Subject: Inspection drone for our rental fleet

Hello,

We rent inspection equipment to roofers and surveyors, and we want a small four-rotor drone with a stabilised camera hung under it. Customers fly close to walls, land hard and bring things back scuffed. With our partner branches we would take 1,000 a year.

It must carry our action camera (59 x 41 x 21 mm, 75 g, own cell) and run on the packs that we already charge: three cells, 11.1 V, 3,300 mAh, 43 x 135 x 23 mm, 265 g, XT60 plug. We need nine minutes in the air, and full thrust of at least 1.8 times the drone's weight for gusts. Ready to fly it may weigh 1.7 kg and measure 650 mm wide, 650 mm long and 300 mm high, with everything fitted.

The camera must look from straight down to 25 degrees above level, and keep the horizon level while the drone banks 30 degrees either way. The pilot needs a live picture, must see at once which end is the front, and must be able to let go of the sticks while the drone holds its place.

If it drifts into a flat wall, the rotors must not touch it. A knock of 30 N on its outer edge, on a foot or on the camera's mounting must break nothing. Our counter staff must be able to change a propeller, a foot or whatever protects the rotors in ten minutes, with hand tools and no soldering. It flies in dry weather, in dust and sun.

Parts and labour should stay under 400 euros, without camera and pack. The builder is a small model-aircraft maker who assembles by hand. He can pay for simple moulds, but not for stamping or die-casting tools.

Regards,
Fleet purchasing

## Design

**1. Nine minutes from 37 Wh**

The pack holds 3.3 Ah x 11.1 V = 36.6 Wh. If a fifth stays in it, nine minutes allow 195 W, and I plan on 190. At 1.5 kg each rotor carries 375 g in hover.

I choose 240 mm propellers of 110 mm pitch. I expect 370 g at 6,000 rpm and 0.05 N m, so four take 4 x 0.05 x 628 = 126 W at the shafts. That leaves a third of the 190 W for losses and electronics.

- A 200 mm propeller needs about a fifth more power for the same lift. Nine minutes would then take some 34 Wh, which all but empties the pack.
- A 280 mm propeller needs about 0.117 N m at full thrust, and the motor's limit is 0.12.

The motor is a direct-drive outrunner with a 22 x 12 mm stator and 930 rpm/V, which gives 0.0103 N m/A. Full thrust of 760 g at 8,500 rpm takes 0.1 N m, or 9.7 A, and the speed controller gives 12 A for a minute. At that speed 9.1 V is back voltage, so motor, controller and leads together may have 0.2 ohm at most.

**2. Rotors at the corners, camera in the gap**

The motors stand 225 mm from the centre on an X. Neighbours are 318 mm apart, so 78 mm remains between blade tips. A plus layout would fit 650 mm with shorter arms, but it puts a rotor and a leg straight ahead of the lens. Six rotors would need two more motors and controllers, which the price doesn't allow.

The front arms are red and the rear ones black, from the same mould.

**3. A rim that meets the wall first**

Each motor carries a guard with a rim of 132 mm radius over 147 degrees. It stands 12 mm outside the blade tips and about 20 mm below them, so a flat wall meets the rim first up to about 25 degrees of lean. A full ring level with the blades would also keep fingers off from the side, but it needs more material and taller spokes. This guard is no finger guard; whether customers need one must be asked.

**4. Where a 30 N knock goes**

Arms, guards and legs are moulded in PA6-GF30, which breaks at about 110 MPa once it has taken up moisture. Carbon tubes would be stiffer, but each needs a clamp at both ends. One arm mould serves all four corners, and that decides it on cost.

- **Arm:** 30 N on the rim bends it with 30 x 270 = 8,100 N mm where it thins to 12 mm depth. Two walls, on average 2.6 mm thick after draft and 12 mm high, have 125 mm³, which gives 65 MPa. Cross-braced bays tie the walls together.
- **Root:** posts reach down to a second plate 37 mm below. The 8.9 N m at the posts then pulls with 240 N over 37 mm, against 405 N over the 22 mm between the screw rows of a single plate.
- **Guard:** if the middle spoke takes the knock alone, its ribbed section sees about 60 MPa.
- **Leg:** a sideways knock at the foot gives 30 x 42.5 = 1,275 N mm at 100 mm below the leg's top. The spine there, 3 x 7.7 mm, has 29.6 mm³: 43 MPa.

Guard and leg share the motor's four M3 x 20 screws, so either comes off from below with one key. Skids under the hub would have to pass round pack and camera.

**5. Pack behind, camera ahead**

With the pack above the gimbal, the legs would grow by the 25 mm of pack and pad. So the gimbal hangs ahead of the hub and the pack lies behind it, centred 74 mm aft in two straps. The pack slides to trim the balance.

**6. Holding the horizon**

Two axes are enough, as the aircraft itself turns to pan. A third would add a motor and a bracket. Both axes are direct-drive outrunners, free of gear play, rated at 0.04 N m. A camera whose weight lies 5 mm off the axis asks for 0.075 x 9.81 x 0.005 = 0.004 N m.

These motors take an 8 mm stack but share bell, bearings and magnet section with the rotor motors, which saves set-ups. An inertial sensor on the cradle closes both loops. Tilt runs from 90 degrees down to 30 up, and roll 35 each way.

Rotor shake comes at 100 Hz in hover, so the gimbal hangs on four silicone dampers. A pin through each catches it if a lip lets go.

**7. Current below, compass above**

Four motors at 12 A draw 48 A, inside the power module's 60 A and the pack's 99 A. The lower plate is a heavy-copper circuit board that also carries the arms, so no separate harness is built by hand.

A single lead with 48 A gives 80 microtesla at 120 mm, more than the earth's field. So plus and minus run together, and compass and GPS stand on a mast about 120 mm above the plate. The mast's foot and head are aluminium and its rod is carbon. The puck's steel screws and the dowel under it turn with the compass and must be calibrated out.

Phase leads run under each arm through bullet plugs. The leads of the gimbal's motors, sensor and camera are tied to the stem, and those that cross an axis do so in loose loops.

**Making, at 1,000 a year**

- Arms, legs, guards, propellers, controller case and puck: injection moulded, with draft on their walls.
- Motor bases, bells, rings, shafts, adapters, propeller nuts, mast ends and tilt hub: turned, then drilled or milled where needed.
- Damper plates, stem, roll arm and cradle: laser-cut 2 and 3 mm aluminium, bent where needed. No stamping tool is called for.
- Power plate, top plate and the small circuit boards: routed FR4.
- Dampers: moulded silicone.
- Bought: stators, magnets, 684 bearings, GPS, radios, power module, fasteners.

**Assembly and service**

1. Build and balance the motors.
2. Melt the inserts into the arms; add motor, guard, leg, adapter and speed controller.
3. Fix the flight controller to the power plate, then the four arms; solder their leads.
4. Add power module, gimbal and video transmitter.
5. Close with the top plate; bond the mast in a jig; add puck, radios and light.
6. Strap in camera and pack and set the balance.
7. Check each motor's direction, unplug the pack, fit the propellers and tie the guard lines.

A propeller needs one nut. The two hands have different seats, so counter staff can't swap them. A new arm takes longer, because its speed controller must be cut free and tied on again.

**Check against the brief**

- Width and length: met, 582 mm over the guards, of 650. Height: met, 255 mm of 300.
- Mass: met, about 1.5 kg of 1.7.
- Camera and pack: met for the pack by straps and XT60 plug. The cradle leaves the camera 0.15 mm a side; its bends' tolerance is to be worked out.
- Nine minutes: to be tested; the budget closes at 190 W.
- Thrust: to be tested; 4 x 760 g is twice the weight if the motors reach 8,500 rpm. They rely on the propellers' wash: without it I estimate windings near 300 °C, more than their enamel stands, so a thrust stand comes first.
- Camera angles: met with the drone's nose level, 90 down, 30 up (25 asked) and 35 of roll (30 asked). Nose up, straight down is out of reach, and so is 25 up with the nose more than 5 degrees down, so tilt must run further both ways. Looking up, a wide lens will see the guards; a field of view that clears them must be found.
- Live picture and holding place: transmitter, GPS, compass and barometer are fitted; to be tested.
- Front and rear: told by colour, but the red status light at the rear must change colour, and the range is to be tried.
- Wall: not shown. At 25 degrees of lean the blades lie 12 cos 25 - 20 sin 25 = 2.4 mm behind the rim. Its give under a push must be worked out, and the spokes stiffened to suit.
- Knock: met by calculation for a push down on the rim in line with the arm. The rim gives by an estimated 57 mm, and whether a push from below brings the spokes up to the blades is to be tested. Across a foot, the leg itself holds by calculation. A knock there or on the rim's end also twists the arm, and that and the camera mounting (stem 8.5 x 3 mm beside its slot) are to be calculated, then tested.
- Counter repair: no soldering for propeller, leg or guard; the ten minutes are to be tested.
- Dust and sun: the bearings are shielded and the puck is ASA, but the windings are open to the air and the nylon needs a UV-stabilised grade; to be tested.
- Price: not costed; to be added up against 400 euros before release. The shared arm mould, shared motor parts and circuit-board plate serve it.

Still open: level, the camera's strap clears the ground by about 14 mm, so a stone can strike it and full roll is for flight only; the legs must grow, within the 45 mm of height left. There is no main fuse or stop button; the pilot disarms by radio and pulls the battery plug. A fuse must be sized, and the buyer asked if that stop will do.

design.py (build123d, millimetres) builds the pieces and their assembly, and ends with product, the parts list, where each made piece names the folder of its shop programs. Its other words: bodies: what moves as one, the first standing still; joins: how the copies of a body hold; joints: a tree, each at 0 in the pose drawn; cables: drawn only; order: each copy with the way it comes from, and how far; show: about six seconds of the product at work; yearly: how many are made in a year; spec: the ratings, loads, sizes and flows of such a product; drives: what moves each axis; tools: tool points with their payload; balances: it walks, flies, swims or balances. Part 1 of 3:

FILE: design.py
"""Camera quadcopter of the 450 mm class: X-frame, four guarded rotors on long legs, two-axis gimbal. The nose points to +y."""
import math

from build123d import *


# ---------------------------------------------------------------- airframe
MOTOR_R = 225                      # centre to motor axis
SEAT_Z = 157                       # top of the arms above the feet
ARM_ANGLES = (45, 135, 225, 315)   # front right, front left, rear left, rear right
PLATE_GAP, BOARD_T = 37, 1.6
DECK_Z = SEAT_Z - PLATE_GAP        # top of the power plate
BELLY_Z = DECK_Z - BOARD_T
ROOF_Z = SEAT_Z + BOARD_T
DRAFT, SHUT_OFF = 1, 4                                                     # of moulded walls; of edges along which the mould's halves shut
CORNER, PLAN_CORNER = 0.9, 1.2                                             # inside corners of the glass-filled mouldings: at a pocket's floor, and between its walls

# Arm: x is the distance from the centre of the craft, z = 0 its top.
ARM_SIDE = ((32, 13.5), (59, 17.5), (64, 17.3), (124, 13.2), (204, 11.5))   # x, half width
ARM_DEPTH, TIP_DEPTH, TIP_R = 12, 9, 19
ARM_WALL, ARM_RIB, ARM_DECK, ARM_DRAFT = 2.7, 1.6, 2.2, 0.5
TIP_CHAMFER = 0.8                                                          # leads the tip into the guard's collar, and clears the radius there
SEAT_RIB, SEAT_LUG_H, SEAT_KEY_H = 2.2, 2, 0.8                             # four lugs centre the motor, and a key in its lead notch clocks it
PILOT_PLAY = 0.1                                                           # a side, at moulded pilots and keys
BAY_START, BAY_PITCH, BAYS = 64, 20, 7                                     # cross-braced bays
NECK_CORES, NECK_CORE_D = ((206.7, 6.8), (206.7, -6.8)), 3                 # thin the corners between the last bay and the seat
POST_X, POST_Y, POST_D = 59, 13, 8.4
ROOT_X, ROOT_Y, ROOT_BOSS_D = 37, 9.5, 7.4
ROOT_WINDOW = (50, 18, 13)                                                 # x, length, width
ARCH_W, ARCH_TOP = 16, -13                                                 # cable way between the posts
INSERT_HOLE, INSERT_L, INSERT_CORE = 3.5, 4, 2.9                           # the standard hole for a heat-set insert M2.5, whose 3.9 knurl melts into it, and the hole below its shoulder
POSTS = [(POST_X, s * POST_Y) for s in (1, -1)]
ROOTS = [(ROOT_X, s * ROOT_Y) for s in (1, -1)]
M2_CLEAR, M25_CLEAR, M3_CLEAR, CLINCH_HOLE = 2.4, 2.9, 3.4, 4.2
CLIP_ROOM = 8                                                              # hole under each motor's circlip


def polar(r, angle):
    return r * math.cos(math.radians(angle)), r * math.sin(math.radians(angle))


def turned(point, angle):
    c, s = polar(1, angle)
    return point[0] * c - point[1] * s, point[0] * s + point[1] * c


# Standard 22xx motor seat: M3 pairs at 16 and 19 mm.
MOTOR_HOLES = [polar(pair / 2, a) for pair, a in ((16, 45), (19, 135), (16, 225), (19, 315))]

# Guard: on the motor axis, z = 0 under its hub.
# Its rim runs below the blades: it fends off walls and the ground, and is no finger guard.
GUARD_T, GUARD_HUB_R, GUARD_R, GUARD_RIM_T = 3.5, 21.5, 132, 2.4
GUARD_FLAT, GUARD_KNEE, GUARD_RISE, GUARD_RIM_H = 23, (104, 9), 17, 8
GUARD_HEEL, COLLAR_ANGLE, GUARD_KEY = -12, 115, (4, 1.3)                   # the collar round the arm's tip ties the spokes' ribs together; width and depth of its key
SPOKE_ANGLE, SPOKE_W, SPOKE_T = 71, (13, 6), 2.2                           # width at hub and rim; thickness of the web
SPOKE_RIB, SPOKE_H = 2, (8.5, 5)                                           # width of the two edge ribs; height over them at hub and rim
EYE_ANGLE, EYE_D, LINE_HOLE = 75, 7, 2

# Leg: on the motor axis, z = 0 on top of its flange.
LEG_FLANGE_T, LEG_FLANGE_R, LEG_FLANGE_W, LEG_FLANGE_X = 3.5, 19, 25, -3
LEG_PILOT_H, LEG_PILOT_FLAT = 2.5, 3                                       # its spigot in the guard's hub, clocked by a flat this far from the axis
LEG_H = SEAT_Z - TIP_DEPTH - GUARD_T
LEG_TOP, LEG_FOOT = (-19, 14.5), (-44, -37)                                # inner and outer edge
LEG_T, LEG_WEB, LEG_RIM = 4.4, 2.2, 2.6
LEG_SPINE = (3, 17)                                                        # along the inner edge: thickness, width at the top
LEG_GUSSET = (2.8, 24, 38)                                                 # across the blade, between the screws: thickness, width at the top, depth
LEG_HOLES = ((11, 8), (26, 7), (58, 6), (71, 5.5), (83, 5))                # below the top, diameter
LEG_SLOT = (94, 115, 4)                                                    # from, to, width

# Propeller 240 x 110. Rows: radius, chord, thickness, blade angle.
PROP_HUB_D, PROP_HUB_H, PROP_MID, PROP_EDGE, PROP_LEAD = 13, 7, 2.5, 0.8, 0.3
BLADE = ((4.5, 7, 3.8, 2), (12, 11, 3.7, 11), (22, 19, 3.3, 20), (34, 26, 2.9, 23), (46, 28, 2.6, 20.5), (58, 27, 2.4, 17),
         (70, 24.5, 2.2, 14), (82, 21.5, 2, 12), (94, 18, 1.8, 10.5), (105, 14, 1.5, 9.5), (114, 9.5, 1.3, 8.7), (120, 4, 1.1, 8.3))
SEAT_CCW, SEAT_CW, PROP_PLAY = (8, 5.4), (7, 6.2), 0.15                    # diameter and flats: neither hand goes on the other's seat
PROP_LIP, PROP_BORE = 0.8, 5.2                                             # the lip round the drilled bore closes the seat, so that a propeller won't go on upside down

# ---------------------------------------------------------------- outrunners: z = 0 under the base
FLIGHT_STACK, GIMBAL_STACK = 12, 8                                         # 2212 and 2208 stators
CAN_D, CAN_BORE, CAN_Z = 27.8, 25.8, 5.5
BASE_T, BASE_STEP_D, STACK_Z = 4.5, 12.6, 8
STATOR_D, STATOR_BORE, TEETH, TOOTH_W, END_TURN = 22, 11, 12, 1.6, 2
POLES, MAGNET_T, MAGNET_W = 14, 1.6, 4.2
MAGNET_SLOT = (4.3, 1.2)                                                   # between the teeth of the bell that space the magnets: width, depth
BEARING_BORE, BEARING_D, BEARING_W, BASE_BORE = 4, 9, 4, 7.8               # 684ZZ
BALL_PCD, BALL_D = 6.5, 1.6
BEARING_SEAT, JOURNAL = BEARING_D - 0.01, BEARING_BORE - 0.01              # N7; g6, a slip fit in the inner rings
BOND, PRESS, LEAD_IN = 0.04, 0.03, 0.3                                     # glue play and interference on diameter; chamfer
NOTCH_W, NOTCH_R, BASE_VENT_D, BASE_VENT_R = 6, 10, 4, 10.4
BELL_H, BELL_SPIGOT, BELL_BAND, BELL_TOP_D, BELL_ROOM = 7, 2, 2.5, 20, (23.2, 3)
BELL_PCD, BELL_VENT_W, BELL_VENT_R, BELL_VENT_ARC = 13, 2.5, 9.8, 30
BELL_HOLES = [polar(BELL_PCD / 2, 45 + 90 * k) for k in range(4)]
COLLAR_D, PILOT_L, PILOT_HOLE, SHAFT_TAIL = 5.4, 2, 4.1, 2.2
WASHER_T, CLIP_T, CLIP_GROOVE = 0.5, 0.6, (3.2, 0.65)                      # DIN 6799 3.2; the shim is picked to leave 0.05 of end play
ADAPTER_D, ADAPTER_T, ADAPTER_CBORE = 19, 3.5, (4.2, 2.2)
ADAPTER_SEAT_L, STUD_D, STUD_L, STUD_RELIEF = 6, 5, 7, (3.9, 1.5)
LOCK_WASHER = (5.3, 10, 0.6)                                               # DIN 6798 A: its teeth hold the nut to the keyed hub
NUT_AF, NUT_HEX_H, NUT_H, NUT_DOME_D, NUT_HOLE = 10, 4, 13, 9.4, (4.2, 7, 8.6)   # tap drill, thread depth, drill depth


def motor_height(stack):
    return STACK_Z + stack + BELL_H


# ---------------------------------------------------------------- plates
POWER_HALF, TAB_HALF, TAB_FRONT, TAB_REAR = 60, 31, 100, -116
POWER_WINDOWS = ((47, 0, 16, 34), (-47, 0, 16, 34), (0, 49, 22, 8))        # x, y, width, length; a key passes to the mast's screw
STRAP_Y, STRAP_W, STRAP_T, STRAP_SLOT = (-41, -103), 16, 1.2, (3, 18)
ESC_PAD_X, ESC_PAD_Y = 45, 4.5                                             # solder pads, in each arm's axes
ESC_PADS = [(ESC_PAD_X, s * ESC_PAD_Y) for s in (1, -1)]
MAIN_PADS = ((16, -55.5), (5, -63))                                        # plus, minus; on the top face only, as the pack lies under them
GIMBAL_FEED, VIDEO_FEED = ((45.5, -21.5), (51, -21.5)), ((5, 57), (-5, 57))   # plus, minus; each behind a resettable fuse
AWG18_HOLE, AWG24_HOLE = 1.6, 1                                            # plated holes for the leads
TOP_CORNER, TOP_SAG = (58, 33), 5
TOP_WINDOWS = ((0, 27, 30, 24), (0, -27, 30, 24), (18, 0, 7, 28), (-18, 0, 7, 28), (30, 0, 5, 24), (-30, 0, 5, 24))

# ---------------------------------------------------------------- electronics
TAPE_T, FOAM_T = 1, 3
ESC_X, ESC_L, ESC_W, ESC_PARTS, SINK_T, GAP_PAD_T, SLEEVE_T = 113, 48, 25, 2.6, 1, 0.5, 0.4   # inside
ESC_H = BOARD_T + ESC_PARTS + 2 * SLEEVE_T
ESC_POWER_Y, ESC_PHASE_Y, ESC_PAD_IN, ESC_SIGNAL = 8.5, 8, 2.5, (-17, 5.3)
ESC_END = ESC_L / 2 - ESC_PAD_IN
FET, FET_X, FET_Y = (3.3, 3.3, 1.1), 15, 2                                 # PowerPAK 1212-8; a pair lies each side of its phase's row
HIGH_FETS, LOW_FETS = ([(FET_X, row * ESC_PHASE_Y + s * FET_Y) for row in (1, 0, -1)] for s in (1, -1))
SINK, SINK_X = (28, 24), 3.5
CAPACITOR, CAP_PITCH, CAP_LEAD, CAP_HOLE = (8, 12), 3.5, 0.6, 0.8          # radial can, lying off the supply end
CAP_X, CAP_Z = -ESC_L / 2 - 1.5, BOARD_T + 2.2                             # its foot and its axis
CAP_PADS = [(-ESC_END, s * CAP_PITCH / 2) for s in (-1, 1)]                # plus, minus
TIE_X, TIE_W, TIE_T = (118, 170), 3.6, 1
RECEIVER_TIE_X, THIN_TIE_W = (84, 100.5), 2.5                              # one each side of the status lens
BULLET_X, BULLET_L, BULLET_D, BULLET_PITCH = 150, 24, 4.6, 5
FC_BOARD, FC_HOLES = (42, 56), [(sx * 17.5, sy * 24.5) for sx in (1, -1) for sy in (1, -1)]
FC_CASE, FC_CORNER, FC_WALL, FC_BOARD_Z, FC_LID_H = (46.6, 60.6), 4, 1.6, 4.5, 8
FC_SEAM = FC_BOARD_Z + BOARD_T
FC_RIM = FC_SEAM - 0.3                                                     # the bosses clamp the board before the rims meet
LATCH_W = 4                                                                # window over each plug's latch
FC_PADS = [(sx * 14, sy * 14) for sx in (1, -1) for sy in (1, -1)]
USB, USB_OUT, USB_PLUG = (5.5, 7.5, 2.6), 0.75, (11.5, 8.6)                # USB micro-B; its mouth beyond the board's edge; room for the plug's body
FC_USB, BOOT_AT, BOOT_HOLE = (FC_BOARD[0] / 2 + USB_OUT, 14, 0), (5, 19), 2   # a pin reaches the boot button through the lid
BARO_AT, BARO_H, BARO_FOAM = (6, -10), 1, 7                                # the foam keeps draught and light off the barometer
HEAD_ROOM, TAPPING_PILOT, TAPPING_BOSS = 4.8, 1.7, 4.6                     # for tapping screws 2.2
SOCKET_D, SOCKET_H, SOCKET_PITCH, PLUG_OUT = 4.1, 4.25, 1.25, 3.5          # JST GH
NOTCH_H = SOCKET_H + 0.5
SOCKET_IN = 0.8                                                            # from the board's edge to a socket's mouth
# Ports: x and y of the socket's mouth, the way it faces, ways.
FC_END, FC_SIDE = (size / 2 - SOCKET_IN for size in FC_BOARD[::-1])
FC_PORTS = {"esc 1": (9.8, FC_END, 90, 4), "gimbal": (0, FC_END, 90, 4), "esc 2": (-9.8, FC_END, 90, 4),
            "esc 3": (-9.8, -FC_END, 270, 4), "power": (0, -FC_END, 270, 4), "esc 4": (9.8, -FC_END, 270, 4),
            "buzzer": (-FC_SIDE, 14, 180, 4), "telemetry": (-FC_SIDE, -14, 180, 4), "gps": (-FC_SIDE, 0, 180, 6),
            "light": (FC_SIDE, -14, 0, 4), "receiver": (FC_SIDE, 0, 0, 4)}
BATTERY, BATTERY_Y = (43, 135, 23), -74                                    # where the craft balances
GRIP_PAD, GRIP_PAD_Y, GRIP_RELIEF = (40, 100, 2), -62, (6, 22)             # it is stuck over the tie of the battery socket, which dents it
PACK_DROP = BATTERY[2] + GRIP_PAD[2]
STRAP_X = BATTERY[0] / 2 + STRAP_T / 2
MODULE, MODULE_AT = (22, 21, 10), (19, -79)
XT60 = (16, 8, 13)                                                         # width, height, length of each half
# Two ties hold the power module to the plate: one over its body, and one over its socket, against its shoulder. Rows: x, width and top of what is tied
MODULE_TIES = ((MODULE_AT[0] + 7.5, MODULE[1], TAPE_T + MODULE[2]), (MODULE_AT[0] - (MODULE[0] + TIE_W) / 2, XT60[0], TAPE_T + (MODULE[2] + XT60[1]) / 2))
TIE_SLOT = (4.4, 1.6)
RCY, RCY_AT = (24, 5, 3.6), (57.5, 2)                                      # JST RCY pair in the gimbal's supply, on the plate's right rim
RECEIVER, RECEIVER_X = (36, 20, 12), 86
LIGHT, LIGHT_X = (24, 16, 7), 92
RADIO, RADIO_X, ANTENNA = (34, 17, 8), 146, (6.5, 72)
VIDEO, VIDEO_AT = (28, 20, 7), (0, 78)
BUZZER, BUZZER_AT = (12, 8), (-42, 10)

# ---------------------------------------------------------------- mast
MAST_AT, ROD_D, ROD_L = (-42, -14), 4, 72
FOOT_D, FOOT_TOP_D, FOOT_H, FOOT_BAND, FOOT_SOCKET = 13, 7, 17, 9, 9
HEAD_D, HEAD_T, HEAD_STEM_D, HEAD_H, HEAD_SOCKET = 22, 2, 8, 10, 7
PUCK_D, PUCK_SEAM, PUCK_H, PUCK_WALL, GPS_T = 48, 4.4, 12.5, 1.3, 1
PUCK_SCREWS = [polar(16, a) for a in (0, 120, 240)]
PUCK_RECESS = 2.3                                                          # for the screw heads
PUCK_OUTLET = (-17.5, 5)                                                   # x and width of the notch for its leads, which is open to the seam
# A dowel clocks the foot on the plate, and one the puck on the head; both stand ahead of the rod, which is bonded in a jig that holds them in line
DOWEL, FOOT_DOWEL, HEAD_DOWEL = (2.5, 6), (0, 4.1), (0, 8.3)
DOWEL_TIGHT, DOWEL_FREE, DOWEL_OUT = DOWEL[0] - 0.02, DOWEL[0] + 0.1, 1.5
PUCK_COLLAR = (1.2, 2)                                                     # centres the puck on the head: wall, height
ROD_Z = ROOF_Z + FOOT_H - FOOT_SOCKET
HEAD_Z = ROD_Z + ROD_L - HEAD_SOCKET
PUCK_Z = HEAD_Z + HEAD_H + TAPE_T

# ---------------------------------------------------------------- gimbal
GIMBAL_Y, DAMPER_X, DAMPER_Y = 89, 37, 25                                  # the dampers stand round the mass that hangs on them
PLATE_T, BRACKET_T, SPACER_L, DAMPER_GAP = 2, 3, 8, 13
CUT_PLAY, CRADLE_WASHER = 0.3, (3.2, 9, 0.8)                               # pilots in laser-cut holes; ISO 7093 M3
LOBE_D, DAMPER_NECK, DAMPER_LIP, DAMPER_BALL, DAMPER_BORE = 17, 9, (12.5, 1.5), 15, (6, 9)
DAMPERS = [(sx * DAMPER_X, sy * DAMPER_Y) for sx in (1, -1) for sy in (1, -1)]
SPACERS = [(sx * 23, y) for sx in (1, -1) for y in (-17, 5)]
PIN_D, PIN_HEAD, PIN_TRAVEL, PIN_TIP = 3, (12, 0.8), 2, 1.5                # anti-drop pins; their washers stand clear of the dampers by the travel
DAMPER_H = DAMPER_GAP + 2 * (PLATE_T + DAMPER_LIP[1])
UPPER_Z = BELLY_Z - SPACER_L - PLATE_T
LOWER_Z = UPPER_Z - DAMPER_GAP - PLATE_T
DAMPER_DECK = (56, 46)
STEM_Y, AXIS_Z, STEM_W, STEM_PAD_D, STEM_FLANGE = 50, 40, 14, 33, 32
STEM_H, STEM_SLOT, STEM_SCREWS = LOWER_Z - AXIS_Z, (20, 42, 5.5), (12, 26)
STEM_TIE_Z, LOOM_T = 44, 1.6                                               # tie above the roll axis; leads under it
ROLL_PAD_D, ROLL_BAR, TILT_PAD_D, TILT_X, TILT_Y = 22, 13, 28, -43, 32     # TILT_X: face under the tilt motor
HUB_D, HUB_T, HUB_NECK, HUB_L, HUB_SPIGOT = 20, BRACKET_T, 8.6, 9.5, (6, 5, 1.7)    # spigot: diameter, flats, length
HUB_THREAD_Z = 4.5
CAMERA, LENS_X, LENS_D = (59, 21, 41), 14, 22                              # standard action camera
CRADLE_X = TILT_X + motor_height(GIMBAL_STACK) + HUB_L                     # outer face of the cradle's wall
CAMERA_PLAY, CAMERA_PAD_T, CRADLE_HEAD = 0.15, 1, 1.65                     # the camera lies between the head of the cradle's screw, its lip and its four tabs
CAMERA_X = CRADLE_X + PLATE_T + CRADLE_WASHER[2] + CRADLE_HEAD + CAMERA_PLAY + CAMERA[0] / 2
SHELF_Z = -CAMERA[2] / 2 - CAMERA_PAD_T                                    # top of the shelf
SHELF_W = CAMERA[1] + 2 * (CAMERA_PLAY - PLATE_T)                          # between the bends of the tabs
SHELF_L = CAMERA_X + CAMERA[0] / 2 + CAMERA_PLAY - CRADLE_X - 3 * PLATE_T  # between the bends of wall and lip
CRADLE_TAB_X, CRADLE_TAB_W, CRADLE_TAB_H = (-23, 20), 8, 6                 # from the camera's middle; height of tabs and lip above their bends
CAMERA_STRAP_X, CAMERA_STRAP_W = -7.5, 20                                  # from the camera's middle
GIMBAL_BOARD, GIMBAL_POST = (50, 40), 6
GIMBAL_HOLES = [(sx * 21, sy * 16) for sx in (1, -1) for sy in (1, -1)]
GIMBAL_END = GIMBAL_BOARD[1] / 2 - SOCKET_IN
# Motors, sensor and command each have their own number of ways, so that no plug enters a socket that would harm it.
GIMBAL_PORTS = {"roll": (0, -GIMBAL_END, 270, 3), "tilt": (-10.5, -GIMBAL_END, 270, 3), "sensor": (10.5, -GIMBAL_END, 270, 5), "command": (0, GIMBAL_END, 90, 4)}
GIMBAL_USB = (-GIMBAL_BOARD[0] / 2 - USB_OUT, 0, 180)
GIMBAL_SUPPLY = [(GIMBAL_BOARD[0] / 2 - 3, s * 2) for s in (-1, 1)]        # plus, minus of its pigtail
IMU_BOARD, IMU_T, IMU_Z = (21, 14), 1, -12
ROLL_POSE, TILT_POSE = 6, -40
PROP_POSE = (160, 155, 155, 97)

BOTTOM = (Align.CENTER, Align.CENTER, Align.MIN)
TOP = (Align.CENTER, Align.CENTER, Align.MAX)


def slope(height, angle=DRAFT):
    return height * math.tan(math.radians(angle))


def outline(points, plane=Plane.XZ):
    """A closed straight-sided sketch."""
    with BuildSketch(plane) as sketch:
        with BuildLine():
            Polyline(*points, close=True)
        make_face()
    return sketch.sketch


# ================================================================ airframe
def half_width(x):
    (x0, w0), (x1, w1) = next(pair for pair in zip(ARM_SIDE, ARM_SIDE[1:]) if x <= pair[1][0])
    return w0 + (w1 - w0) * (x - x0) / (x1 - x0)


def inset_triangle(corners, by):
    a, b, c = map(Vector, corners)
    sides = ((b - c).length, (c - a).length, (a - b).length)
    centre = (a * sides[0] + b * sides[1] + c * sides[2]) / sum(sides)
    radius = (b - a).cross(c - a).length / sum(sides)
    return [centre + (p - centre) * (1 - by / radius) for p in (a, b, c)]


def both_sides(half):
    return [*((x, -y) for x, y in half), *half[::-1]]


def insert_bore(depth):
    """A seat for an insert, with lead-in and shoulder, and a drafted hole from there down to depth."""
    r, core, seat, c = INSERT_HOLE / 2, INSERT_CORE / 2, INSERT_L + 1, LEAD_IN
    with BuildPart() as bore:
        revolve(outline([(0, 0), (r + c, 0), (r, -c), (r, -seat), (core, -seat), (core - slope(depth - seat), -depth), (0, -depth)]), Axis.Z)
    return bore.part


def guard_key(play=0.0):
    """Plan of the key in the guard's collar, on the motor axis."""
    with BuildSketch() as key:
        with Locations((TIP_R - GUARD_KEY[1] - play, 0)):
            Rectangle(GUARD_KEY[1] + 1, GUARD_KEY[0] + 2 * play, align=(Align.MIN, Align.CENTER))
    return key.face()


def rounded(sketch, radius):
    """The plan of a pocket with its corners rounded, and slits narrower than that filled."""
    return offset(offset(sketch, -radius, kind=Kind.INTERSECTION, mode=Mode.PRIVATE), radius, mode=Mode.PRIVATE)


def under_deck(face):
    """A pocket from the arm's deck down, rounded where its walls meet the deck."""
    with BuildPart() as pocket:
        add(drafted(Pos(0, 0, -ARM_DECK) * face, -PLATE_GAP - 1, -ARM_DRAFT))
        fillet(pocket.faces().sort_by(Axis.Z)[-1].edges(), CORNER)
    return pocket.part


def make_arm():
    post_bore, root_bore = insert_bore(PLATE_GAP / 2), insert_bore(ARM_DEPTH)
    keyway = Pos(MOTOR_R, 0, -TIP_DEPTH) * guard_key(2 * PILOT_PLAY)
    with BuildSketch() as plan:
        Polygon(*both_sides([*ARM_SIDE, (MOTOR_R - 10, ARM_SIDE[-1][1])]), align=None)
        with Locations((MOTOR_R, 0)):
            Circle(TIP_R)
        fillet(plan.vertices().filter_by_position(Axis.X, ARM_SIDE[-1][0] + 1, MOTOR_R), 10)
        fillet(plan.vertices().group_by(Axis.X)[0], 4)
    with BuildSketch() as lattice:
        for bay in range(BAYS):
            x0, x1 = (BAY_START + BAY_PITCH * k for k in (bay, bay + 1))
            w0, w1 = (half_width(x) - ARM_WALL + ARM_RIB / 2 for x in (x0, x1))
            corners = [(x0, -w0), (x1, -w1), (x1, w1), (x0, w0)]
            crossing = (x0 + BAY_PITCH * w0 / (w0 + w1), 0)
            for k in range(4):
                Polygon(*inset_triangle((corners[k - 1], corners[k], crossing), ARM_RIB / 2), align=None)
        fillet(lattice.vertices(), 0.8)
    with BuildSketch() as seat:
        with Locations((MOTOR_R, 0)):
            Circle(TIP_R - ARM_WALL)
            Circle(CLIP_ROOM / 2 + 2, mode=Mode.SUBTRACT)
            for angle in (45, 135):
                Rectangle(2 * TIP_R, SEAT_RIB, rotation=angle, mode=Mode.SUBTRACT)
            with Locations(*MOTOR_HOLES):
                Circle(3.5, mode=Mode.SUBTRACT)
    neck, *vents = rounded(seat.sketch, PLAN_CORNER).faces().sort_by(Axis.X)
    with BuildSketch() as lugs:
        with Locations((MOTOR_R, 0)):
            with PolarLocations(CAN_D / 2 + PILOT_PLAY, 4, 45):
                Rectangle(3, SEAT_RIB - 0.2, align=(Align.MIN, Align.CENTER))
    with BuildSketch() as root_room:
        ends = (ARM_SIDE[0][0] + ARM_WALL, POST_X + 2.5)
        Polygon(*both_sides([(x, half_width(x) - ARM_WALL) for x in ends]), align=None)
        with Locations(*POSTS):
            Circle(POST_D / 2, mode=Mode.SUBTRACT)
        with Locations(*ROOTS):
            Circle(ROOT_BOSS_D / 2, mode=Mode.SUBTRACT)
    root = rounded(root_room.sketch, PLAN_CORNER).face()
    with BuildSketch(Plane.XZ) as side:
        inner, outer, end = POST_X - POST_D / 2 - 0.6, POST_X + POST_D / 2 + 0.6, MOTOR_R + TIP_R + 1
        with BuildLine():
            Polyline((inner - 9, -ARM_DEPTH), (0, -ARM_DEPTH), (0, 1), (end, 1), (end, -TIP_DEPTH), (204, -TIP_DEPTH), (182, -ARM_DEPTH), (outer + 22, -ARM_DEPTH))
            RadiusArc((outer + 22, -ARM_DEPTH), (outer, -PLATE_GAP), -30)
            Polyline((outer, -PLATE_GAP), (inner, -PLATE_GAP), (inner - 0.6, -ARM_DEPTH - 10))
            RadiusArc((inner - 0.6, -ARM_DEPTH - 10), (inner - 9, -ARM_DEPTH), -11)
        make_face()
    with BuildSketch(Plane.YZ.offset(ROOT_X + 8)) as arch:
        flare = slope(PLATE_GAP + ARCH_TOP + 1)
        Polygon((-ARCH_W / 2 - flare, -PLATE_GAP - 1), (ARCH_W / 2 + flare, -PLATE_GAP - 1), (ARCH_W / 2, ARCH_TOP), (-ARCH_W / 2, ARCH_TOP), align=None)
        fillet(arch.vertices().group_by(Axis.Y)[-1], 3)
    with BuildPart() as arm:
        extrude(plan.sketch, amount=PLATE_GAP + 1, dir=(0, 0, -1), taper=ARM_DRAFT)
        extrude(side.sketch, amount=TIP_R + 1, both=True, mode=Mode.INTERSECT)
        span, r = COLLAR_ANGLE + 5, TIP_R - slope(TIP_DEPTH, ARM_DRAFT)
        bevel = outline([(r - TIP_CHAMFER - 1, -TIP_DEPTH - 1), (r + 1, -TIP_DEPTH - 1), (r + 1, TIP_CHAMFER + 1 - TIP_DEPTH)], Plane.XZ.rotated((0, 0, -span)))
        revolve(Pos(MOTOR_R, 0) * bevel, Axis((MOTOR_R, 0, 0), (0, 0, 1)), 2 * span, mode=Mode.SUBTRACT)
        add([drafted(f, -PLATE_GAP - 1, -ARM_DRAFT) for f in (*lattice.faces(), *vents)], mode=Mode.SUBTRACT)
        add([under_deck(f) for f in (neck, root)], mode=Mode.SUBTRACT)   # the seat's neck and the root keep a deck
        add([drafted(f, SEAT_LUG_H, DRAFT) for f in lugs.faces()])
        with Locations((MOTOR_R - NOTCH_R, 0)):
            Cone(NOTCH_W / 2 - PILOT_PLAY, NOTCH_W / 2 - PILOT_PLAY - LEAD_IN, SEAT_KEY_H, align=BOTTOM)
        add(drafted(keyway, SPOKE_H[0] - GUARD_T + LEAD_IN, DRAFT), mode=Mode.SUBTRACT)
        extrude(arch.sketch, amount=50, mode=Mode.SUBTRACT)
        with BuildSketch():
            with Locations((ROOT_WINDOW[0], 0)):
                SlotOverall(*ROOT_WINDOW[1:])
        extrude(amount=-ARM_DECK, mode=Mode.SUBTRACT)
        with Locations((MOTOR_R, 0)):
            Cone(CLIP_ROOM / 2 + slope(TIP_DEPTH), CLIP_ROOM / 2, TIP_DEPTH, align=TOP, mode=Mode.SUBTRACT)
            with Locations(*MOTOR_HOLES):
                Cone(M3_CLEAR / 2 + slope(TIP_DEPTH, 0.6), M3_CLEAR / 2, TIP_DEPTH, align=TOP, mode=Mode.SUBTRACT)
        with Locations(*[(x, y, -ARM_DECK) for x, y in NECK_CORES]):
            Cone(NECK_CORE_D / 2 + slope(TIP_DEPTH - ARM_DECK), NECK_CORE_D / 2, TIP_DEPTH - ARM_DECK, align=TOP, mode=Mode.SUBTRACT)
        with Locations(*ROOTS):
            add(root_bore, mode=Mode.SUBTRACT)
        with Locations(*POSTS, *[Pos(*p, -PLATE_GAP) * Rot(180, 0, 0) for p in POSTS]):
            add(post_bore, mode=Mode.SUBTRACT)
    return arm.part


def drafted(face, height, angle):
    """A flat face drawn along z by height, its walls leaning in by angle."""
    with BuildPart() as prism:
        extrude(face, amount=abs(height), dir=(0, 0, math.copysign(1, height)))
        walls = prism.faces().filter_by(lambda f: abs(f.normal_at().Z) < 0.5)
        draft(walls, Plane((0, 0, face.center().Z), z_dir=(0, 0, math.copysign(1, height))), angle)
    return prism.part


def guard_underside(hub=0.0, rim=0.0):
    """Radius and height of the guard's underside, or of a line that lies so far above it at the hub and at the rim."""
    line = [(0, 0), (GUARD_FLAT, 0), GUARD_KNEE, (GUARD_R - 5, GUARD_RISE), (GUARD_R + 10, GUARD_RISE)]
    return [(r, z + lift) for (r, z), lift in zip(line, (hub, hub, rim, rim, rim))]


def leg_pilot(play=0.0):
    """Plan of the leg's spigot, or of its hole in the guard."""
    with BuildSketch() as pilot:
        Circle(CLIP_ROOM / 2 + play)
        with Locations((LEG_PILOT_FLAT + play, 0)):
            Rectangle(CLIP_ROOM, CLIP_ROOM, align=(Align.MIN, Align.CENTER), mode=Mode.SUBTRACT)
    return pilot.face()


def spoke_plan(inset=0.0):
    return both_sides([(12, SPOKE_W[0] / 2 - inset), (GUARD_R - GUARD_RIM_T / 2, SPOKE_W[1] / 2 - inset)])


def spoke_channel():
    """The room between a spoke's ribs, from the collar to the rim, with all its corners rounded."""
    top = GUARD_RISE + GUARD_RIM_H
    with BuildSketch() as plan:
        Polygon(*spoke_plan(SPOKE_RIB), align=None)
        Circle(GUARD_HUB_R, mode=Mode.SUBTRACT)
        Circle(GUARD_R - GUARD_RIM_T - 0.4, mode=Mode.INTERSECT)
        fillet(plan.vertices(), CORNER)
    with BuildPart() as channel:
        add(drafted(plan.face(), top, -DRAFT))
        extrude(outline([*guard_underside(GUARD_T, SPOKE_T), (GUARD_R + 10, -1), (0, -1)]), amount=SPOKE_W[0], both=True, mode=Mode.SUBTRACT)
        floor = channel.faces().filter_by(lambda f: f.normal_at().Z < -0.5)
        fillet([e for e in floor.edges() if sum(e in f.edges() for f in floor) == 1], CORNER)
    return channel.part


def make_guard():
    rim_mid, top, bore = GUARD_R - GUARD_RIM_T / 2, GUARD_RISE + GUARD_RIM_H, TIP_R + PILOT_PLAY / 2
    high, lean, c = SPOKE_H[0], slope(SPOKE_H[0] - GUARD_T), LEAD_IN
    spokes = [Rot(0, 0, a) for a in (-SPOKE_ANGLE, 0, SPOKE_ANGLE)]
    key, socket, channel = Pos(0, 0, GUARD_T) * guard_key(), leg_pilot(PILOT_PLAY), spoke_channel()
    with BuildSketch() as plan:
        Circle(GUARD_HUB_R)
        with Locations((GUARD_HEEL, 0)):
            Rectangle(GUARD_HUB_R, 2 * GUARD_HUB_R, align=(Align.MAX, Align.CENTER), mode=Mode.SUBTRACT)
        with Locations(*spokes):
            Polygon(*spoke_plan(), align=None)
        fillet(plan.vertices().filter_by(lambda v: math.hypot(v.X, v.Y) < GUARD_HUB_R + 0.1), 4)
    with BuildSketch(Plane.XZ) as section:   # hub, collar and spokes up to the top of their ribs
        Polygon(*guard_underside(), *guard_underside(*SPOKE_H)[:0:-1], (bore + lean + c, high), (bore + lean, high - c), (bore, GUARD_T), (0, GUARD_T), align=None)
        fillet(section.vertices().sort_by_distance((bore, GUARD_T))[0], CORNER)
    with BuildSketch(Plane.XZ) as heel:   # the collar is open toward the arm
        end = polar(TIP_R, COLLAR_ANGLE)[0]
        Polygon((-GUARD_HUB_R, GUARD_T), (end, GUARD_T), (end + 2, high), (-GUARD_HUB_R, high), align=None)
        fillet(heel.vertices().sort_by_distance((end, GUARD_T))[0], CORNER)
    with BuildPart() as guard:
        revolve(section.sketch, Axis.Z)
        add(drafted(plan.face(), top, DRAFT), mode=Mode.INTERSECT)
        extrude(heel.sketch, amount=GUARD_HUB_R, both=True, mode=Mode.SUBTRACT)
        add(drafted(key, high - GUARD_T, DRAFT))
        span = SPOKE_ANGLE + 2.5
        with BuildSketch(Plane.XZ.rotated((0, 0, -span))) as band:
            lean = slope(GUARD_RIM_H, 1.5)
            Polygon((GUARD_R - GUARD_RIM_T, GUARD_RISE), (GUARD_R, GUARD_RISE), (GUARD_R - lean, top), (GUARD_R - GUARD_RIM_T + lean, top), align=None)
            fillet(band.vertices().group_by(Axis.Y)[-1], 0.7)
        revolve(axis=Axis.Z, revolution_arc=2 * span)
        fillet(guard.edges(Select.NEW).filter_by(lambda e: e.bounding_box().size.Z > SPOKE_H[1] - 0.1), 2)   # spokes into rim
        with Locations(*spokes):
            add(channel, mode=Mode.SUBTRACT)
        for way in (1, -1):   # the rim's ends slope down to the eyes for the line
            nose = Plane(origin=(*polar(rim_mid, way * span), 0), x_dir=(*polar(1, way * (span + 90)), 0), z_dir=(*polar(way, way * span), 0))
            extrude(outline([(0.2, GUARD_RISE + 1), (0.2, top + 1), (-2, top + 1)], nose), amount=3, both=True, mode=Mode.SUBTRACT)
            with Locations((*polar(rim_mid, way * (EYE_ANGLE - 0.5)), GUARD_RISE)):
                Cone(EYE_D / 2, EYE_D / 2 - slope(2), 2, align=BOTTOM)
            with Locations((*polar(rim_mid, way * EYE_ANGLE), top)):
                Hole(LINE_HOLE / 2, top)
        add(drafted(socket, GUARD_T, -DRAFT), mode=Mode.SUBTRACT)
        with Locations((0, 0, GUARD_T)):
            with Locations(*MOTOR_HOLES):
                Hole(M3_CLEAR / 2, GUARD_T)
    return guard.part


def leg_edges(depth):
    """Inner and outer edge of the leg at that depth below its top."""
    return [a + (b - a) * depth / LEG_H for a, b in zip(LEG_TOP, LEG_FOOT)]


def leg_rib(side, wide, deep):
    """Half a rib that stands out of the blade: side is its outline, and it narrows from wide at the top to the blade's thickness at deep."""
    with BuildPart() as rib:
        extrude(outline(side), amount=wide / 2, dir=(0, -1, 0), taper=DRAFT)
        extrude(outline(both_sides([(-1, wide / 2), (-deep, LEG_T / 2)]), Plane((0, 0, 0), x_dir=(0, 0, 1), z_dir=(1, 0, 0))), amount=LEG_H, both=True, mode=Mode.INTERSECT)
    return rib.part


def make_leg():
    middle = lambda depth: (sum(leg_edges(depth)) / 2, -depth)
    high, low, pilot = 2, LEG_H - 9, leg_pilot()
    (thick, wide), root, tail = LEG_SPINE, leg_edges(1)[0], leg_edges(low)[0]
    spine = leg_rib([(tail, -low), (tail + thick, -low), (root + thick, -1), (root, -1)], wide, low)
    thick, wide, deep = LEG_GUSSET
    gusset = leg_rib([(-thick / 2, -deep), (0, -deep), (thick / 2, 4 - deep), (thick / 2, -1), (-thick / 2, -1)], wide, deep)
    with BuildSketch(Plane.XZ) as blade:
        Polygon((LEG_FOOT[0], -LEG_H), (LEG_FOOT[1], -LEG_H), (leg_edges(1)[1], -1), (leg_edges(1)[0], -1), align=None)
        fillet(blade.vertices().group_by(Axis.Y)[0], 2)
    with BuildSketch(Plane.XZ.offset(LEG_T / 2)) as recess:
        Polygon((leg_edges(low)[0] + LEG_RIM, -low), (leg_edges(low)[1] - LEG_RIM, -low), (leg_edges(high)[1] - LEG_RIM, -high), (leg_edges(high)[0] + LEG_RIM, -high), align=None)
        fillet(recess.vertices(), 1)
    with BuildSketch(Plane.XZ) as openings:
        for depth, d in LEG_HOLES:
            with Locations(middle(depth)):
                Circle(d / 2)
        a, b = (Vector(middle(depth)) for depth in LEG_SLOT[:2])
        SlotCenterPoint((a + b) / 2, a, LEG_SLOT[2])
    with BuildPart() as flange:
        with BuildSketch():
            with Locations((LEG_FLANGE_X, 0)):
                Circle(LEG_FLANGE_R)
            Rectangle(4 * LEG_FLANGE_R, LEG_FLANGE_W, mode=Mode.INTERSECT)
        extrude(amount=-LEG_FLANGE_T - 1)
        reach, ridge = LEG_FLANGE_W / 2 + 1, LEG_FLANGE_T + slope(6, 0.6)
        rise = slope(reach, 0.6)
        extrude(outline([(0, -ridge), (reach, rise - ridge), (reach, 1), (-reach, 1), (-reach, rise - ridge)], Plane.YZ), amount=2 * reach, both=True, mode=Mode.INTERSECT)
        split(bisect_by=Plane.XZ)
    with BuildPart() as leg:
        extrude(blade.sketch, amount=LEG_T / 2, taper=2)
        extrude(recess.sketch, amount=-(LEG_T - LEG_WEB) / 2, taper=10, mode=Mode.SUBTRACT)
        add([spine, gusset, flange.part])
        web = leg.faces().filter_by(Plane.XZ).filter_by_position(Axis.Y, -LEG_WEB / 2 - 0.01, -LEG_WEB / 2 + 0.01)
        under_flange = leg.edges().filter_by_position(Axis.Z, -ridge - 0.1, 0.1 - LEG_FLANGE_T)
        fillet(web.edges() + [e for e in under_flange if any(v in web.vertices() for v in e.vertices()) and e not in web.edges()], CORNER)
        extrude(openings.sketch, amount=LEG_T, mode=Mode.SUBTRACT)
        add(gusset)   # it runs unbroken past the top hole
        mirror(about=Plane.XZ)
        with Locations(*MOTOR_HOLES):
            Hole(M3_CLEAR / 2, LEG_FLANGE_T + 0.1)
        add(drafted(pilot, LEG_PILOT_H, DRAFT))
        chamfer(leg.edges().group_by(Axis.Z)[-1], LEAD_IN)
        Cone(1.7, 1.8, LEG_PILOT_H, align=BOTTOM, mode=Mode.SUBTRACT)
    return leg.part


def blade_section(radius, chord, thick, angle):
    """A flat-bottomed aerofoil across the blade; its leading edge is at +y."""
    width, rise = polar(chord, angle)
    at = lambda along, up: (width * (PROP_LEAD - along), PROP_MID + rise * (PROP_LEAD - along) + up)
    back = [(0, 0), (0.1, 0.62), (0.33, 1), (0.66, 0.7), (1, 0)]
    with BuildSketch(Plane.YZ.offset(radius)) as section:
        with BuildLine():
            Spline(*[at(along, PROP_EDGE / 2 + (thick - PROP_EDGE) * up) for along, up in back])
            Polyline(at(1, PROP_EDGE / 2), at(1, -PROP_EDGE / 2), at(0, -PROP_EDGE / 2), at(0, PROP_EDGE / 2))
        make_face()
    return section.sketch


def two_flats(d, across, plane=Plane.XY):
    with BuildSketch(plane) as sketch:
        Circle(d / 2)
        Rectangle(2 * d, across, mode=Mode.INTERSECT)
    return sketch.sketch


def make_blade():
    with BuildPart() as blade:
        loft([blade_section(*row) for row in BLADE])
    return blade.part


def make_propeller(blade, seat):
    with BuildPart() as propeller:
        r = PROP_HUB_D / 2
        revolve(outline([(0, 0), (r - slope(PROP_MID), 0), (r, PROP_MID), (r - slope(PROP_HUB_H - PROP_MID), PROP_HUB_H), (0, PROP_HUB_H)], Plane.YZ), Axis.Z)
        with PolarLocations(0, 2):
            add(blade)
        extrude(two_flats(*(size + PROP_PLAY for size in seat)), amount=PROP_HUB_H - PROP_LIP, mode=Mode.SUBTRACT)
        chamfer(propeller.faces().filter_by(Plane.XY).sort_by(Axis.Z)[0].inner_wires()[0].edges(), LEAD_IN)
        Hole(PROP_BORE / 2)
    return propeller.part


def make_propeller_ccw():
    return make_propeller(make_blade(), SEAT_CCW)


def make_propeller_cw():
    return make_propeller(mirror(make_blade(), about=Plane.XZ), SEAT_CW)


def on_arms(points):
    return [turned(p, a) for a in ARM_ANGLES for p in points]


def power_plate_outline():
    with BuildSketch() as plate:
        right = [(TAB_HALF, TAB_REAR), (TAB_HALF, -POWER_HALF), (POWER_HALF, -TAB_HALF), (POWER_HALF, TAB_HALF), (TAB_HALF, POWER_HALF), (TAB_HALF, TAB_FRONT)]
        Polygon(*right, *[(-x, y) for x, y in right[::-1]], align=None)
        fillet(plate.vertices(), 5)
        for x, y, w, h in POWER_WINDOWS:
            with Locations((x, y)):
                RectangleRounded(w, h, 2.5, mode=Mode.SUBTRACT)
        with Locations(*[(s * STRAP_X, y) for s in (1, -1) for y in STRAP_Y]):
            RectangleRounded(*STRAP_SLOT, 1, mode=Mode.SUBTRACT)
        with Locations(*[(x, MODULE_AT[1] + s * (width + TIE_T) / 2) for x, width, top in MODULE_TIES for s in (1, -1)]):
            RectangleRounded(*TIE_SLOT, 0.5, mode=Mode.SUBTRACT)
    return plate.sketch


def make_power_plate():
    with BuildPart() as plate:
        extrude(power_plate_outline(), amount=BOARD_T)
        with Locations(*on_arms(POSTS)):
            Hole(M25_CLEAR / 2)
        with Locations(*[(x, GIMBAL_Y + y) for x, y in SPACERS]):
            Hole(M3_CLEAR / 2)
        for pads, hole in ((on_arms(ESC_PADS), AWG18_HOLE), (GIMBAL_FEED + VIDEO_FEED, AWG24_HOLE)):
            with Locations(*pads):
                Hole(hole / 2)
    return plate.part


def top_plate_outline():
    far, near = TOP_CORNER
    with BuildSketch() as plate:
        with BuildLine():
            for angle in (0, 90, 180, 270):
                ThreePointArc(*[turned(p, angle) for p in ((far, -near), (far - TOP_SAG, 0), (far, near))])
                Line(*[turned(p, angle) for p in ((far, near), (near, far))])
        make_face()
        fillet(plate.vertices(), 3)
        for x, y, w, h in TOP_WINDOWS:
            with Locations((x, y)):
                RectangleRounded(w, h, min(w, h) * 0.3, mode=Mode.SUBTRACT)
    return plate.sketch


def make_top_plate():
    with BuildPart() as plate:
        extrude(top_plate_outline(), amount=BOARD_T)
        with Locations(*on_arms(POSTS + ROOTS)):
            Hole(M25_CLEAR / 2)
        with Locations(MAST_AT):
            Hole(M3_CLEAR / 2)
            with Locations(FOOT_DOWEL):
                Hole(DOWEL_FREE / 2)
    return plate.part


# ================================================================ outrunners
def make_motor_base(stack=FLIGHT_STACK):
    top, r, tube, seat, c = STACK_Z + stack, CAN_D / 2, (STATOR_BORE - BOND) / 2, BEARING_SEAT / 2, LEAD_IN
    with BuildPart() as base:
        revolve(outline([(seat + c, 0), (r - 0.8, 0), (r, 0.8), (r, BASE_T), (BASE_STEP_D / 2, BASE_T), (BASE_STEP_D / 2, STACK_Z), (tube, STACK_Z),
                         (tube, top - c), (tube - c, top), (seat + c, top), (seat, top - c), (seat, top - BEARING_W), (BASE_BORE / 2, top - BEARING_W),
                         (BASE_BORE / 2, BEARING_W), (seat, BEARING_W), (seat, c)]), Axis.Z)
        with Locations(*MOTOR_HOLES):
            Cylinder(1.5, BASE_T, align=BOTTOM, mode=Mode.SUBTRACT)
        with BuildSketch():
            with Locations((-NOTCH_R - 3, 0)):   # way out for the leads
                SlotCenterToCenter(6, NOTCH_W)
            with PolarLocations(BASE_VENT_R, 3, -90, 270):
                Circle(BASE_VENT_D / 2)
        extrude(amount=BASE_T, mode=Mode.SUBTRACT)
    return base.part


def make_gimbal_motor_base():
    return make_motor_base(GIMBAL_STACK)


def make_bell():
    """z = 0 on the floor of the slots in the spigot, which the magnets lie against."""
    r, spigot, room, c = CAN_D / 2, (CAN_BORE + PRESS) / 2, BELL_ROOM[0] / 2, LEAD_IN
    slot, tooth = MAGNET_SLOT
    with BuildPart() as bell:
        revolve(outline([(room, -tooth), (spigot - c, -tooth), (spigot, c - tooth), (spigot, BELL_SPIGOT), (r, BELL_SPIGOT), (r, BELL_SPIGOT + BELL_BAND), (BELL_TOP_D / 2, BELL_H),
                         (BEARING_BORE / 2, BELL_H), (BEARING_BORE / 2, BELL_ROOM[1] + c), (BEARING_BORE / 2 + c, BELL_ROOM[1]), (room, BELL_ROOM[1])]), Axis.Z)
        with Locations(*BELL_HOLES):
            Hole(1)
        with BuildSketch():
            with PolarLocations(0, 4):
                SlotArc(CenterArc((0, 0), BELL_VENT_R, -BELL_VENT_ARC / 2, BELL_VENT_ARC), BELL_VENT_W)
        extrude(amount=BELL_H, mode=Mode.SUBTRACT)
        with PolarLocations(room + 0.5, POLES):
            Box(3, slot, tooth, align=TOP, mode=Mode.SUBTRACT)
    return bell.part


def ring_length(stack):
    return STACK_Z + stack + BELL_SPIGOT - CAN_Z


def make_flux_ring(stack=FLIGHT_STACK):
    r, bore, h, c = CAN_D / 2, CAN_BORE / 2, ring_length(stack), LEAD_IN
    with BuildPart() as ring:
        revolve(outline([(bore, 0), (r, 0), (r, h), (bore + c, h), (bore, h - c)]), Axis.Z)
    return ring.part


def make_gimbal_flux_ring():
    return make_flux_ring(GIMBAL_STACK)


def make_shaft(stack=FLIGHT_STACK):
    r, tight, c = JOURNAL / 2, (BEARING_BORE + PRESS) / 2, LEAD_IN
    collar, top = STACK_Z + stack, motor_height(stack) + PILOT_L
    with BuildPart() as shaft:
        revolve(outline([(0, -SHAFT_TAIL), (r - c, -SHAFT_TAIL), (r, c - SHAFT_TAIL), (r, collar), (COLLAR_D / 2, collar), (COLLAR_D / 2, collar + BELL_ROOM[1]),
                         (tight, collar + BELL_ROOM[1]), (tight, top - c), (tight - c, top), (0, top)]), Axis.Z)
        with BuildSketch(Plane.XY.offset(-WASHER_T)):
            Circle(r + 1)
            Circle(CLIP_GROOVE[0] / 2, mode=Mode.SUBTRACT)
        extrude(amount=-CLIP_GROOVE[1], mode=Mode.SUBTRACT)
    return shaft.part


def make_gimbal_shaft():
    return make_shaft(GIMBAL_STACK)


def make_stator_core(stack=FLIGHT_STACK):
    with BuildPart() as core:   # the stack of 0.2 mm laminations is one block
        with BuildSketch():
            Circle(STATOR_D / 2)
            Circle(STATOR_D / 2 - 0.8, mode=Mode.SUBTRACT)
            with PolarLocations(STATOR_D / 2, TEETH, 180 / TEETH):
                Rectangle(3, 1.5, mode=Mode.SUBTRACT)
            with PolarLocations(8.6, TEETH):
                Rectangle(3.8, TOOTH_W)
            Circle(7)
            Circle(STATOR_BORE / 2, mode=Mode.SUBTRACT)
        extrude(amount=stack)
    return core.part


def make_winding(stack=FLIGHT_STACK):
    with BuildPart() as coil:
        with BuildSketch(Plane.YZ.offset(7.2)):
            with Locations((0, stack / 2)):
                RectangleRounded(3.6, stack + 2 * END_TURN, 1.4)
                Rectangle(TOOTH_W, stack, mode=Mode.SUBTRACT)
        extrude(amount=2.7)
    with BuildPart() as winding:
        with BuildSketch(Plane.XY.offset(-1.3)):   # the links from coil to coil
            Circle(8.6)
            Circle(7.7, mode=Mode.SUBTRACT)
        extrude(amount=0.8)
        with PolarLocations(0, TEETH):
            add(coil.part)
    return winding.part


def make_magnet(stack=FLIGHT_STACK):
    outer = (CAN_BORE - BOND) / 2
    with BuildPart() as magnet:
        with BuildSketch():
            Circle(outer)
            Circle(outer - MAGNET_T, mode=Mode.SUBTRACT)
            Rectangle(CAN_BORE, MAGNET_W, align=(Align.MIN, Align.CENTER), mode=Mode.INTERSECT)
        extrude(amount=stack)
    return magnet.part


def make_adapter(prop_seat=SEAT_CCW):
    r, seat, flats, stud, c = ADAPTER_D / 2, prop_seat[0] / 2, prop_seat[1], STUD_D / 2, LEAD_IN
    step = ADAPTER_T + ADAPTER_SEAT_L
    with BuildPart() as adapter:
        revolve(outline([(0, PILOT_L + 0.5), (PILOT_HOLE / 2, PILOT_L + 0.5), (PILOT_HOLE / 2, c), (PILOT_HOLE / 2 + c, 0), (r, 0), (r, ADAPTER_T), (seat, ADAPTER_T),
                         (seat, step - c), (seat - c, step), (STUD_RELIEF[0] / 2, step), (STUD_RELIEF[0] / 2, step + STUD_RELIEF[1]), (stud, step + STUD_RELIEF[1]), (stud, step + STUD_L - 0.5),
                         (stud - 0.5, step + STUD_L), (0, step + STUD_L)]), Axis.Z)
        with Locations(*[(0, s * (flats / 2 + 1), ADAPTER_T) for s in (1, -1)]):
            Box(2 * seat, 2, ADAPTER_SEAT_L, align=BOTTOM, mode=Mode.SUBTRACT)
        with Locations(*[(x, y, ADAPTER_T) for x, y in BELL_HOLES]):
            CounterBoreHole(M2_CLEAR / 2, ADAPTER_CBORE[0] / 2, ADAPTER_CBORE[1], ADAPTER_T)
    return adapter.part


def make_adapter_cw():
    return make_adapter(SEAT_CW)


NUT_NOSE = (12, 2, 11.6)   # radius of the flank; radius and height where the tip begins


def make_prop_nut():
    drill, thread, depth = NUT_HOLE
    with BuildPart() as nut:
        with BuildSketch(Plane.XZ):
            with BuildLine():
                Polyline(NUT_NOSE[1:], (0.5, NUT_H), (0, NUT_H), (0, depth + slope(drill / 2, 20)), (drill / 2, depth), (drill / 2, thread), (STUD_D / 2, thread), (STUD_D / 2, 0),
                         (NUT_AF, 0), (NUT_AF, NUT_HEX_H), (NUT_DOME_D / 2, NUT_HEX_H))
                RadiusArc((NUT_DOME_D / 2, NUT_HEX_H), NUT_NOSE[1:], -NUT_NOSE[0])
            make_face()
        revolve(axis=Axis.Z)
        with BuildSketch():
            RegularPolygon(NUT_AF / 2, 6, major_radius=False)
        extrude(amount=NUT_H, mode=Mode.INTERSECT)
    return nut.part

# ================================================================ electronics
def make_board(size, thickness, holes=(), hole_d=0, corner=2):
    with BuildPart() as board:
        with BuildSketch():
            RectangleRounded(*size, corner)
            if holes:
                with Locations(*holes):
                    Circle(hole_d / 2, mode=Mode.SUBTRACT)
        extrude(amount=thickness)
    return board.part


def make_esc_board():
    with BuildPart() as board:
        add(make_board((ESC_L, ESC_W), BOARD_T, [(-ESC_END, s * ESC_POWER_Y) for s in (1, -1)], AWG18_HOLE))
        with Locations(*CAP_PADS):
            Hole(CAP_HOLE / 2)
    return board.part


def make_heat_plate():
    return make_board(SINK, SINK_T, corner=1)


def make_flight_board():
    return make_board(FC_BOARD, BOARD_T, FC_HOLES, M2_CLEAR, 3)


def make_gimbal_board():
    return make_board(GIMBAL_BOARD, BOARD_T, GIMBAL_HOLES, M25_CLEAR, 3)


def make_sensor_board():
    return make_board(IMU_BOARD, IMU_T, corner=1)


def socket_width(ways):
    return SOCKET_PITCH * (ways - 1) + 4.5


def case_outline(z, inset=0.0):
    with BuildSketch(Plane.XY.offset(z)) as sketch:
        RectangleRounded(FC_CASE[0] - 2 * inset, FC_CASE[1] - 2 * inset, FC_CORNER + 1 - inset)
    return sketch.sketch


def usb_notch(mouth, floor, lean=DRAFT):
    """Section of the notch for the USB plug in one shell of the case, inside its wall."""
    w, flare = USB_PLUG[0] / 2, slope(abs(mouth - floor), lean)
    return outline([(-w - flare, mouth), (w + flare, mouth), (w, floor), (-w, floor)][::1 if floor > mouth else -1],
                   Plane((FC_BOARD[0] / 2, FC_USB[1], 0), x_dir=(0, 1, 0), z_dir=(1, 0, 0)))


def make_controller_tray():
    """z = 0 under its floor.."""
    with BuildPart() as tray:
        extrude(case_outline(FC_RIM), amount=-FC_RIM, taper=DRAFT)
        extrude(case_outline(FC_RIM, FC_WALL), amount=FC_WALL - FC_RIM, taper=DRAFT, mode=Mode.SUBTRACT)
        fillet(tray.edges().group_by(Axis.Z)[1], FC_WALL / 2)
        with Locations(*FC_HOLES):
            with Locations((0, 0, 1)):
                Cone(4.6, 4.4, FC_BOARD_Z - 1, align=BOTTOM)
            Cone(HEAD_ROOM / 2 + 0.1, HEAD_ROOM / 2, FC_BOARD_Z - 2, align=BOTTOM, mode=Mode.SUBTRACT)
            Hole(M2_CLEAR / 2)
        extrude(usb_notch(FC_RIM + 0.1, FC_SEAM + (USB[2] - USB_PLUG[1]) / 2), amount=5, mode=Mode.SUBTRACT)
    return tray.part


def lid_notches():
    """Sections of the lid's notches, facing out: one for each plug, with a window over its latch, and one for USB. All widen toward the seam."""
    notches = [usb_notch(0, (USB[2] + USB_PLUG[1]) / 2, SHUT_OFF)]
    for x, y, way, ways in FC_PORTS.values():
        w, latch = socket_width(ways) / 2 - 0.2, LATCH_W / 2
        half = [(w + slope(NOTCH_H, SHUT_OFF), 0), (w, NOTCH_H), (latch + slope(FC_LID_H - NOTCH_H, SHUT_OFF), NOTCH_H), (latch, FC_LID_H)]
        notches.append(outline(mirrored(half), Plane((x, y, 0), x_dir=(*polar(1, way + 90), 0), z_dir=(*polar(1, way), 0))))
    return notches


def make_controller_lid():
    """z = 0 at the seam.."""
    inside = FC_LID_H - FC_WALL
    with BuildPart() as lid:
        extrude(case_outline(0), amount=FC_LID_H, taper=DRAFT)
        fillet(lid.edges().group_by(Axis.Z)[-1], 1.5)
        extrude(case_outline(0, FC_WALL), amount=inside, taper=DRAFT, mode=Mode.SUBTRACT)
        fillet(lid.edges().filter_by_position(Axis.Z, inside - 0.01, inside + 0.01), 0.4)
        with Locations(*FC_HOLES):
            Cone(TAPPING_BOSS / 2, TAPPING_BOSS / 2 + slope(inside), inside + 0.2, align=BOTTOM)
            Cone(TAPPING_PILOT / 2 + slope(inside, 0.6), TAPPING_PILOT / 2, inside + 0.2, align=BOTTOM, mode=Mode.SUBTRACT)
        for notch in lid_notches():
            extrude(notch, amount=5, mode=Mode.SUBTRACT)
        with Locations(BOOT_AT):
            Hole(BOOT_HOLE / 2)
    return lid.part


# ================================================================ mast
def make_mast_foot():
    r, bore, c = FOOT_D / 2, ROD_D / 2, LEAD_IN
    with BuildPart() as foot:
        revolve(outline([(1.5, 0), (r, 0), (r, FOOT_BAND), (FOOT_TOP_D / 2, FOOT_H), (bore + c, FOOT_H), (bore, FOOT_H - c), (bore, FOOT_H - FOOT_SOCKET), (1.5, FOOT_H - FOOT_SOCKET)]), Axis.Z)
        with Locations(FOOT_DOWEL):
            Cylinder(DOWEL_TIGHT / 2, DOWEL[1] - DOWEL_OUT + 0.5, align=BOTTOM, mode=Mode.SUBTRACT)
    return foot.part


def make_mast_head():
    r, stem, bore, c = HEAD_D / 2, HEAD_STEM_D / 2, ROD_D / 2, LEAD_IN
    with BuildPart() as head:
        revolve(outline([(bore + c, 0), (stem - 0.5, 0), (stem, 0.5), (stem, HEAD_H - HEAD_T - 3), (stem + 3, HEAD_H - HEAD_T), (r, HEAD_H - HEAD_T), (r, HEAD_H), (0, HEAD_H),
                         (0, HEAD_SOCKET), (bore, HEAD_SOCKET), (bore, c)]), Axis.Z)
        with Locations(HEAD_DOWEL):
            Hole(DOWEL_TIGHT / 2)
    return head.part


def dish(wall):
    """Half section of the puck's underside, or of the room in it."""
    r = PUCK_D / 2 - wall
    with BuildSketch(Plane.XZ) as section:
        with BuildLine():
            Polyline((r, PUCK_SEAM), (0, PUCK_SEAM), (0, wall), (PUCK_D / 2 - 4.5, wall))
            TangentArc((PUCK_D / 2 - 4.5, wall), (r, PUCK_SEAM), tangent=(1, 0))
        make_face()
    return section.sketch


def dome(wall):
    """Half section of the puck's cap from the seam up, or of the room in it."""
    r, h = PUCK_D / 2 - wall, PUCK_H - PUCK_SEAM - wall
    with BuildSketch(Plane.XZ) as section:
        with BuildLine():
            Polyline((0, h), (0, 0), (r, 0), (r - 0.5, h - 2.2))
            TangentArc((0, h), (r - 0.5, h - 2.2), tangent=(1, 0))
        make_face()
        fillet(section.vertices().filter_by(lambda v: v.X > 1 and v.Y > 1), 4.5 - wall)
    return section.sketch


def puck_outlet():
    """Plan of the notch for the puck's leads."""
    with BuildSketch() as notch:
        SlotCenterPoint((-PUCK_D / 2, 0), (PUCK_OUTLET[0], 0), PUCK_OUTLET[1])
    return notch.face()


def make_puck_base():
    pilot, (wall, high), c = HEAD_D / 2 + PILOT_PLAY, PUCK_COLLAR, LEAD_IN
    outlet = drafted(puck_outlet(), PUCK_SEAM + 0.1, -DRAFT)
    with BuildPart() as base:
        revolve(dish(0), Axis.Z)
        revolve(dish(PUCK_WALL), Axis.Z, mode=Mode.SUBTRACT)
        with Locations(*PUCK_SCREWS):
            with Locations((0, 0, 1)):
                Cone(3.8, 3.6, PUCK_SEAM - GPS_T - 1, align=BOTTOM)
            Cone(HEAD_ROOM / 2 + 0.1, HEAD_ROOM / 2, PUCK_RECESS, align=BOTTOM, mode=Mode.SUBTRACT)
            Hole(M2_CLEAR / 2)
        revolve(outline([(pilot, 0), (pilot + slope(high), c - high), (pilot + slope(high) + c, -high), (pilot + wall - slope(high), -high), (pilot + wall, 0)]), Axis.Z)
        with Locations(HEAD_DOWEL):
            Hole(DOWEL_FREE / 2)
        add(outlet, mode=Mode.SUBTRACT)
    return base.part


def make_puck_cap():
    """z = 0 at the seam."""
    with BuildPart() as cap:
        revolve(dome(0), Axis.Z)
        revolve(dome(PUCK_WALL), Axis.Z, mode=Mode.SUBTRACT)
        with Locations(*PUCK_SCREWS):
            Cone(TAPPING_BOSS / 2, TAPPING_BOSS / 2 + slope(6.2), 6.2, align=BOTTOM)
            Cylinder(TAPPING_PILOT / 2, 5.4, align=BOTTOM, mode=Mode.SUBTRACT)
    return cap.part


# ================================================================ gimbal
def damper_plate_outline():
    with BuildSketch() as plate:
        RectangleRounded(*DAMPER_DECK, 3)
        for x, y in DAMPERS[:2]:
            SlotCenterPoint((0, 0), (x, y), LOBE_D)
        fillet(plate.vertices().filter_by(lambda v: abs(v.X) < DAMPER_X - 7 and abs(v.Y) < DAMPER_Y - 1), 4)
        with Locations(*DAMPERS):
            Circle(DAMPER_NECK / 2, mode=Mode.SUBTRACT)
    return plate.sketch


def upper_plate_outline():
    with BuildSketch() as plate:
        add(damper_plate_outline())
        RectangleRounded(32, 30, 5, mode=Mode.SUBTRACT)
        with Locations(*SPACERS):
            Circle(M3_CLEAR / 2, mode=Mode.SUBTRACT)
    return plate.sketch
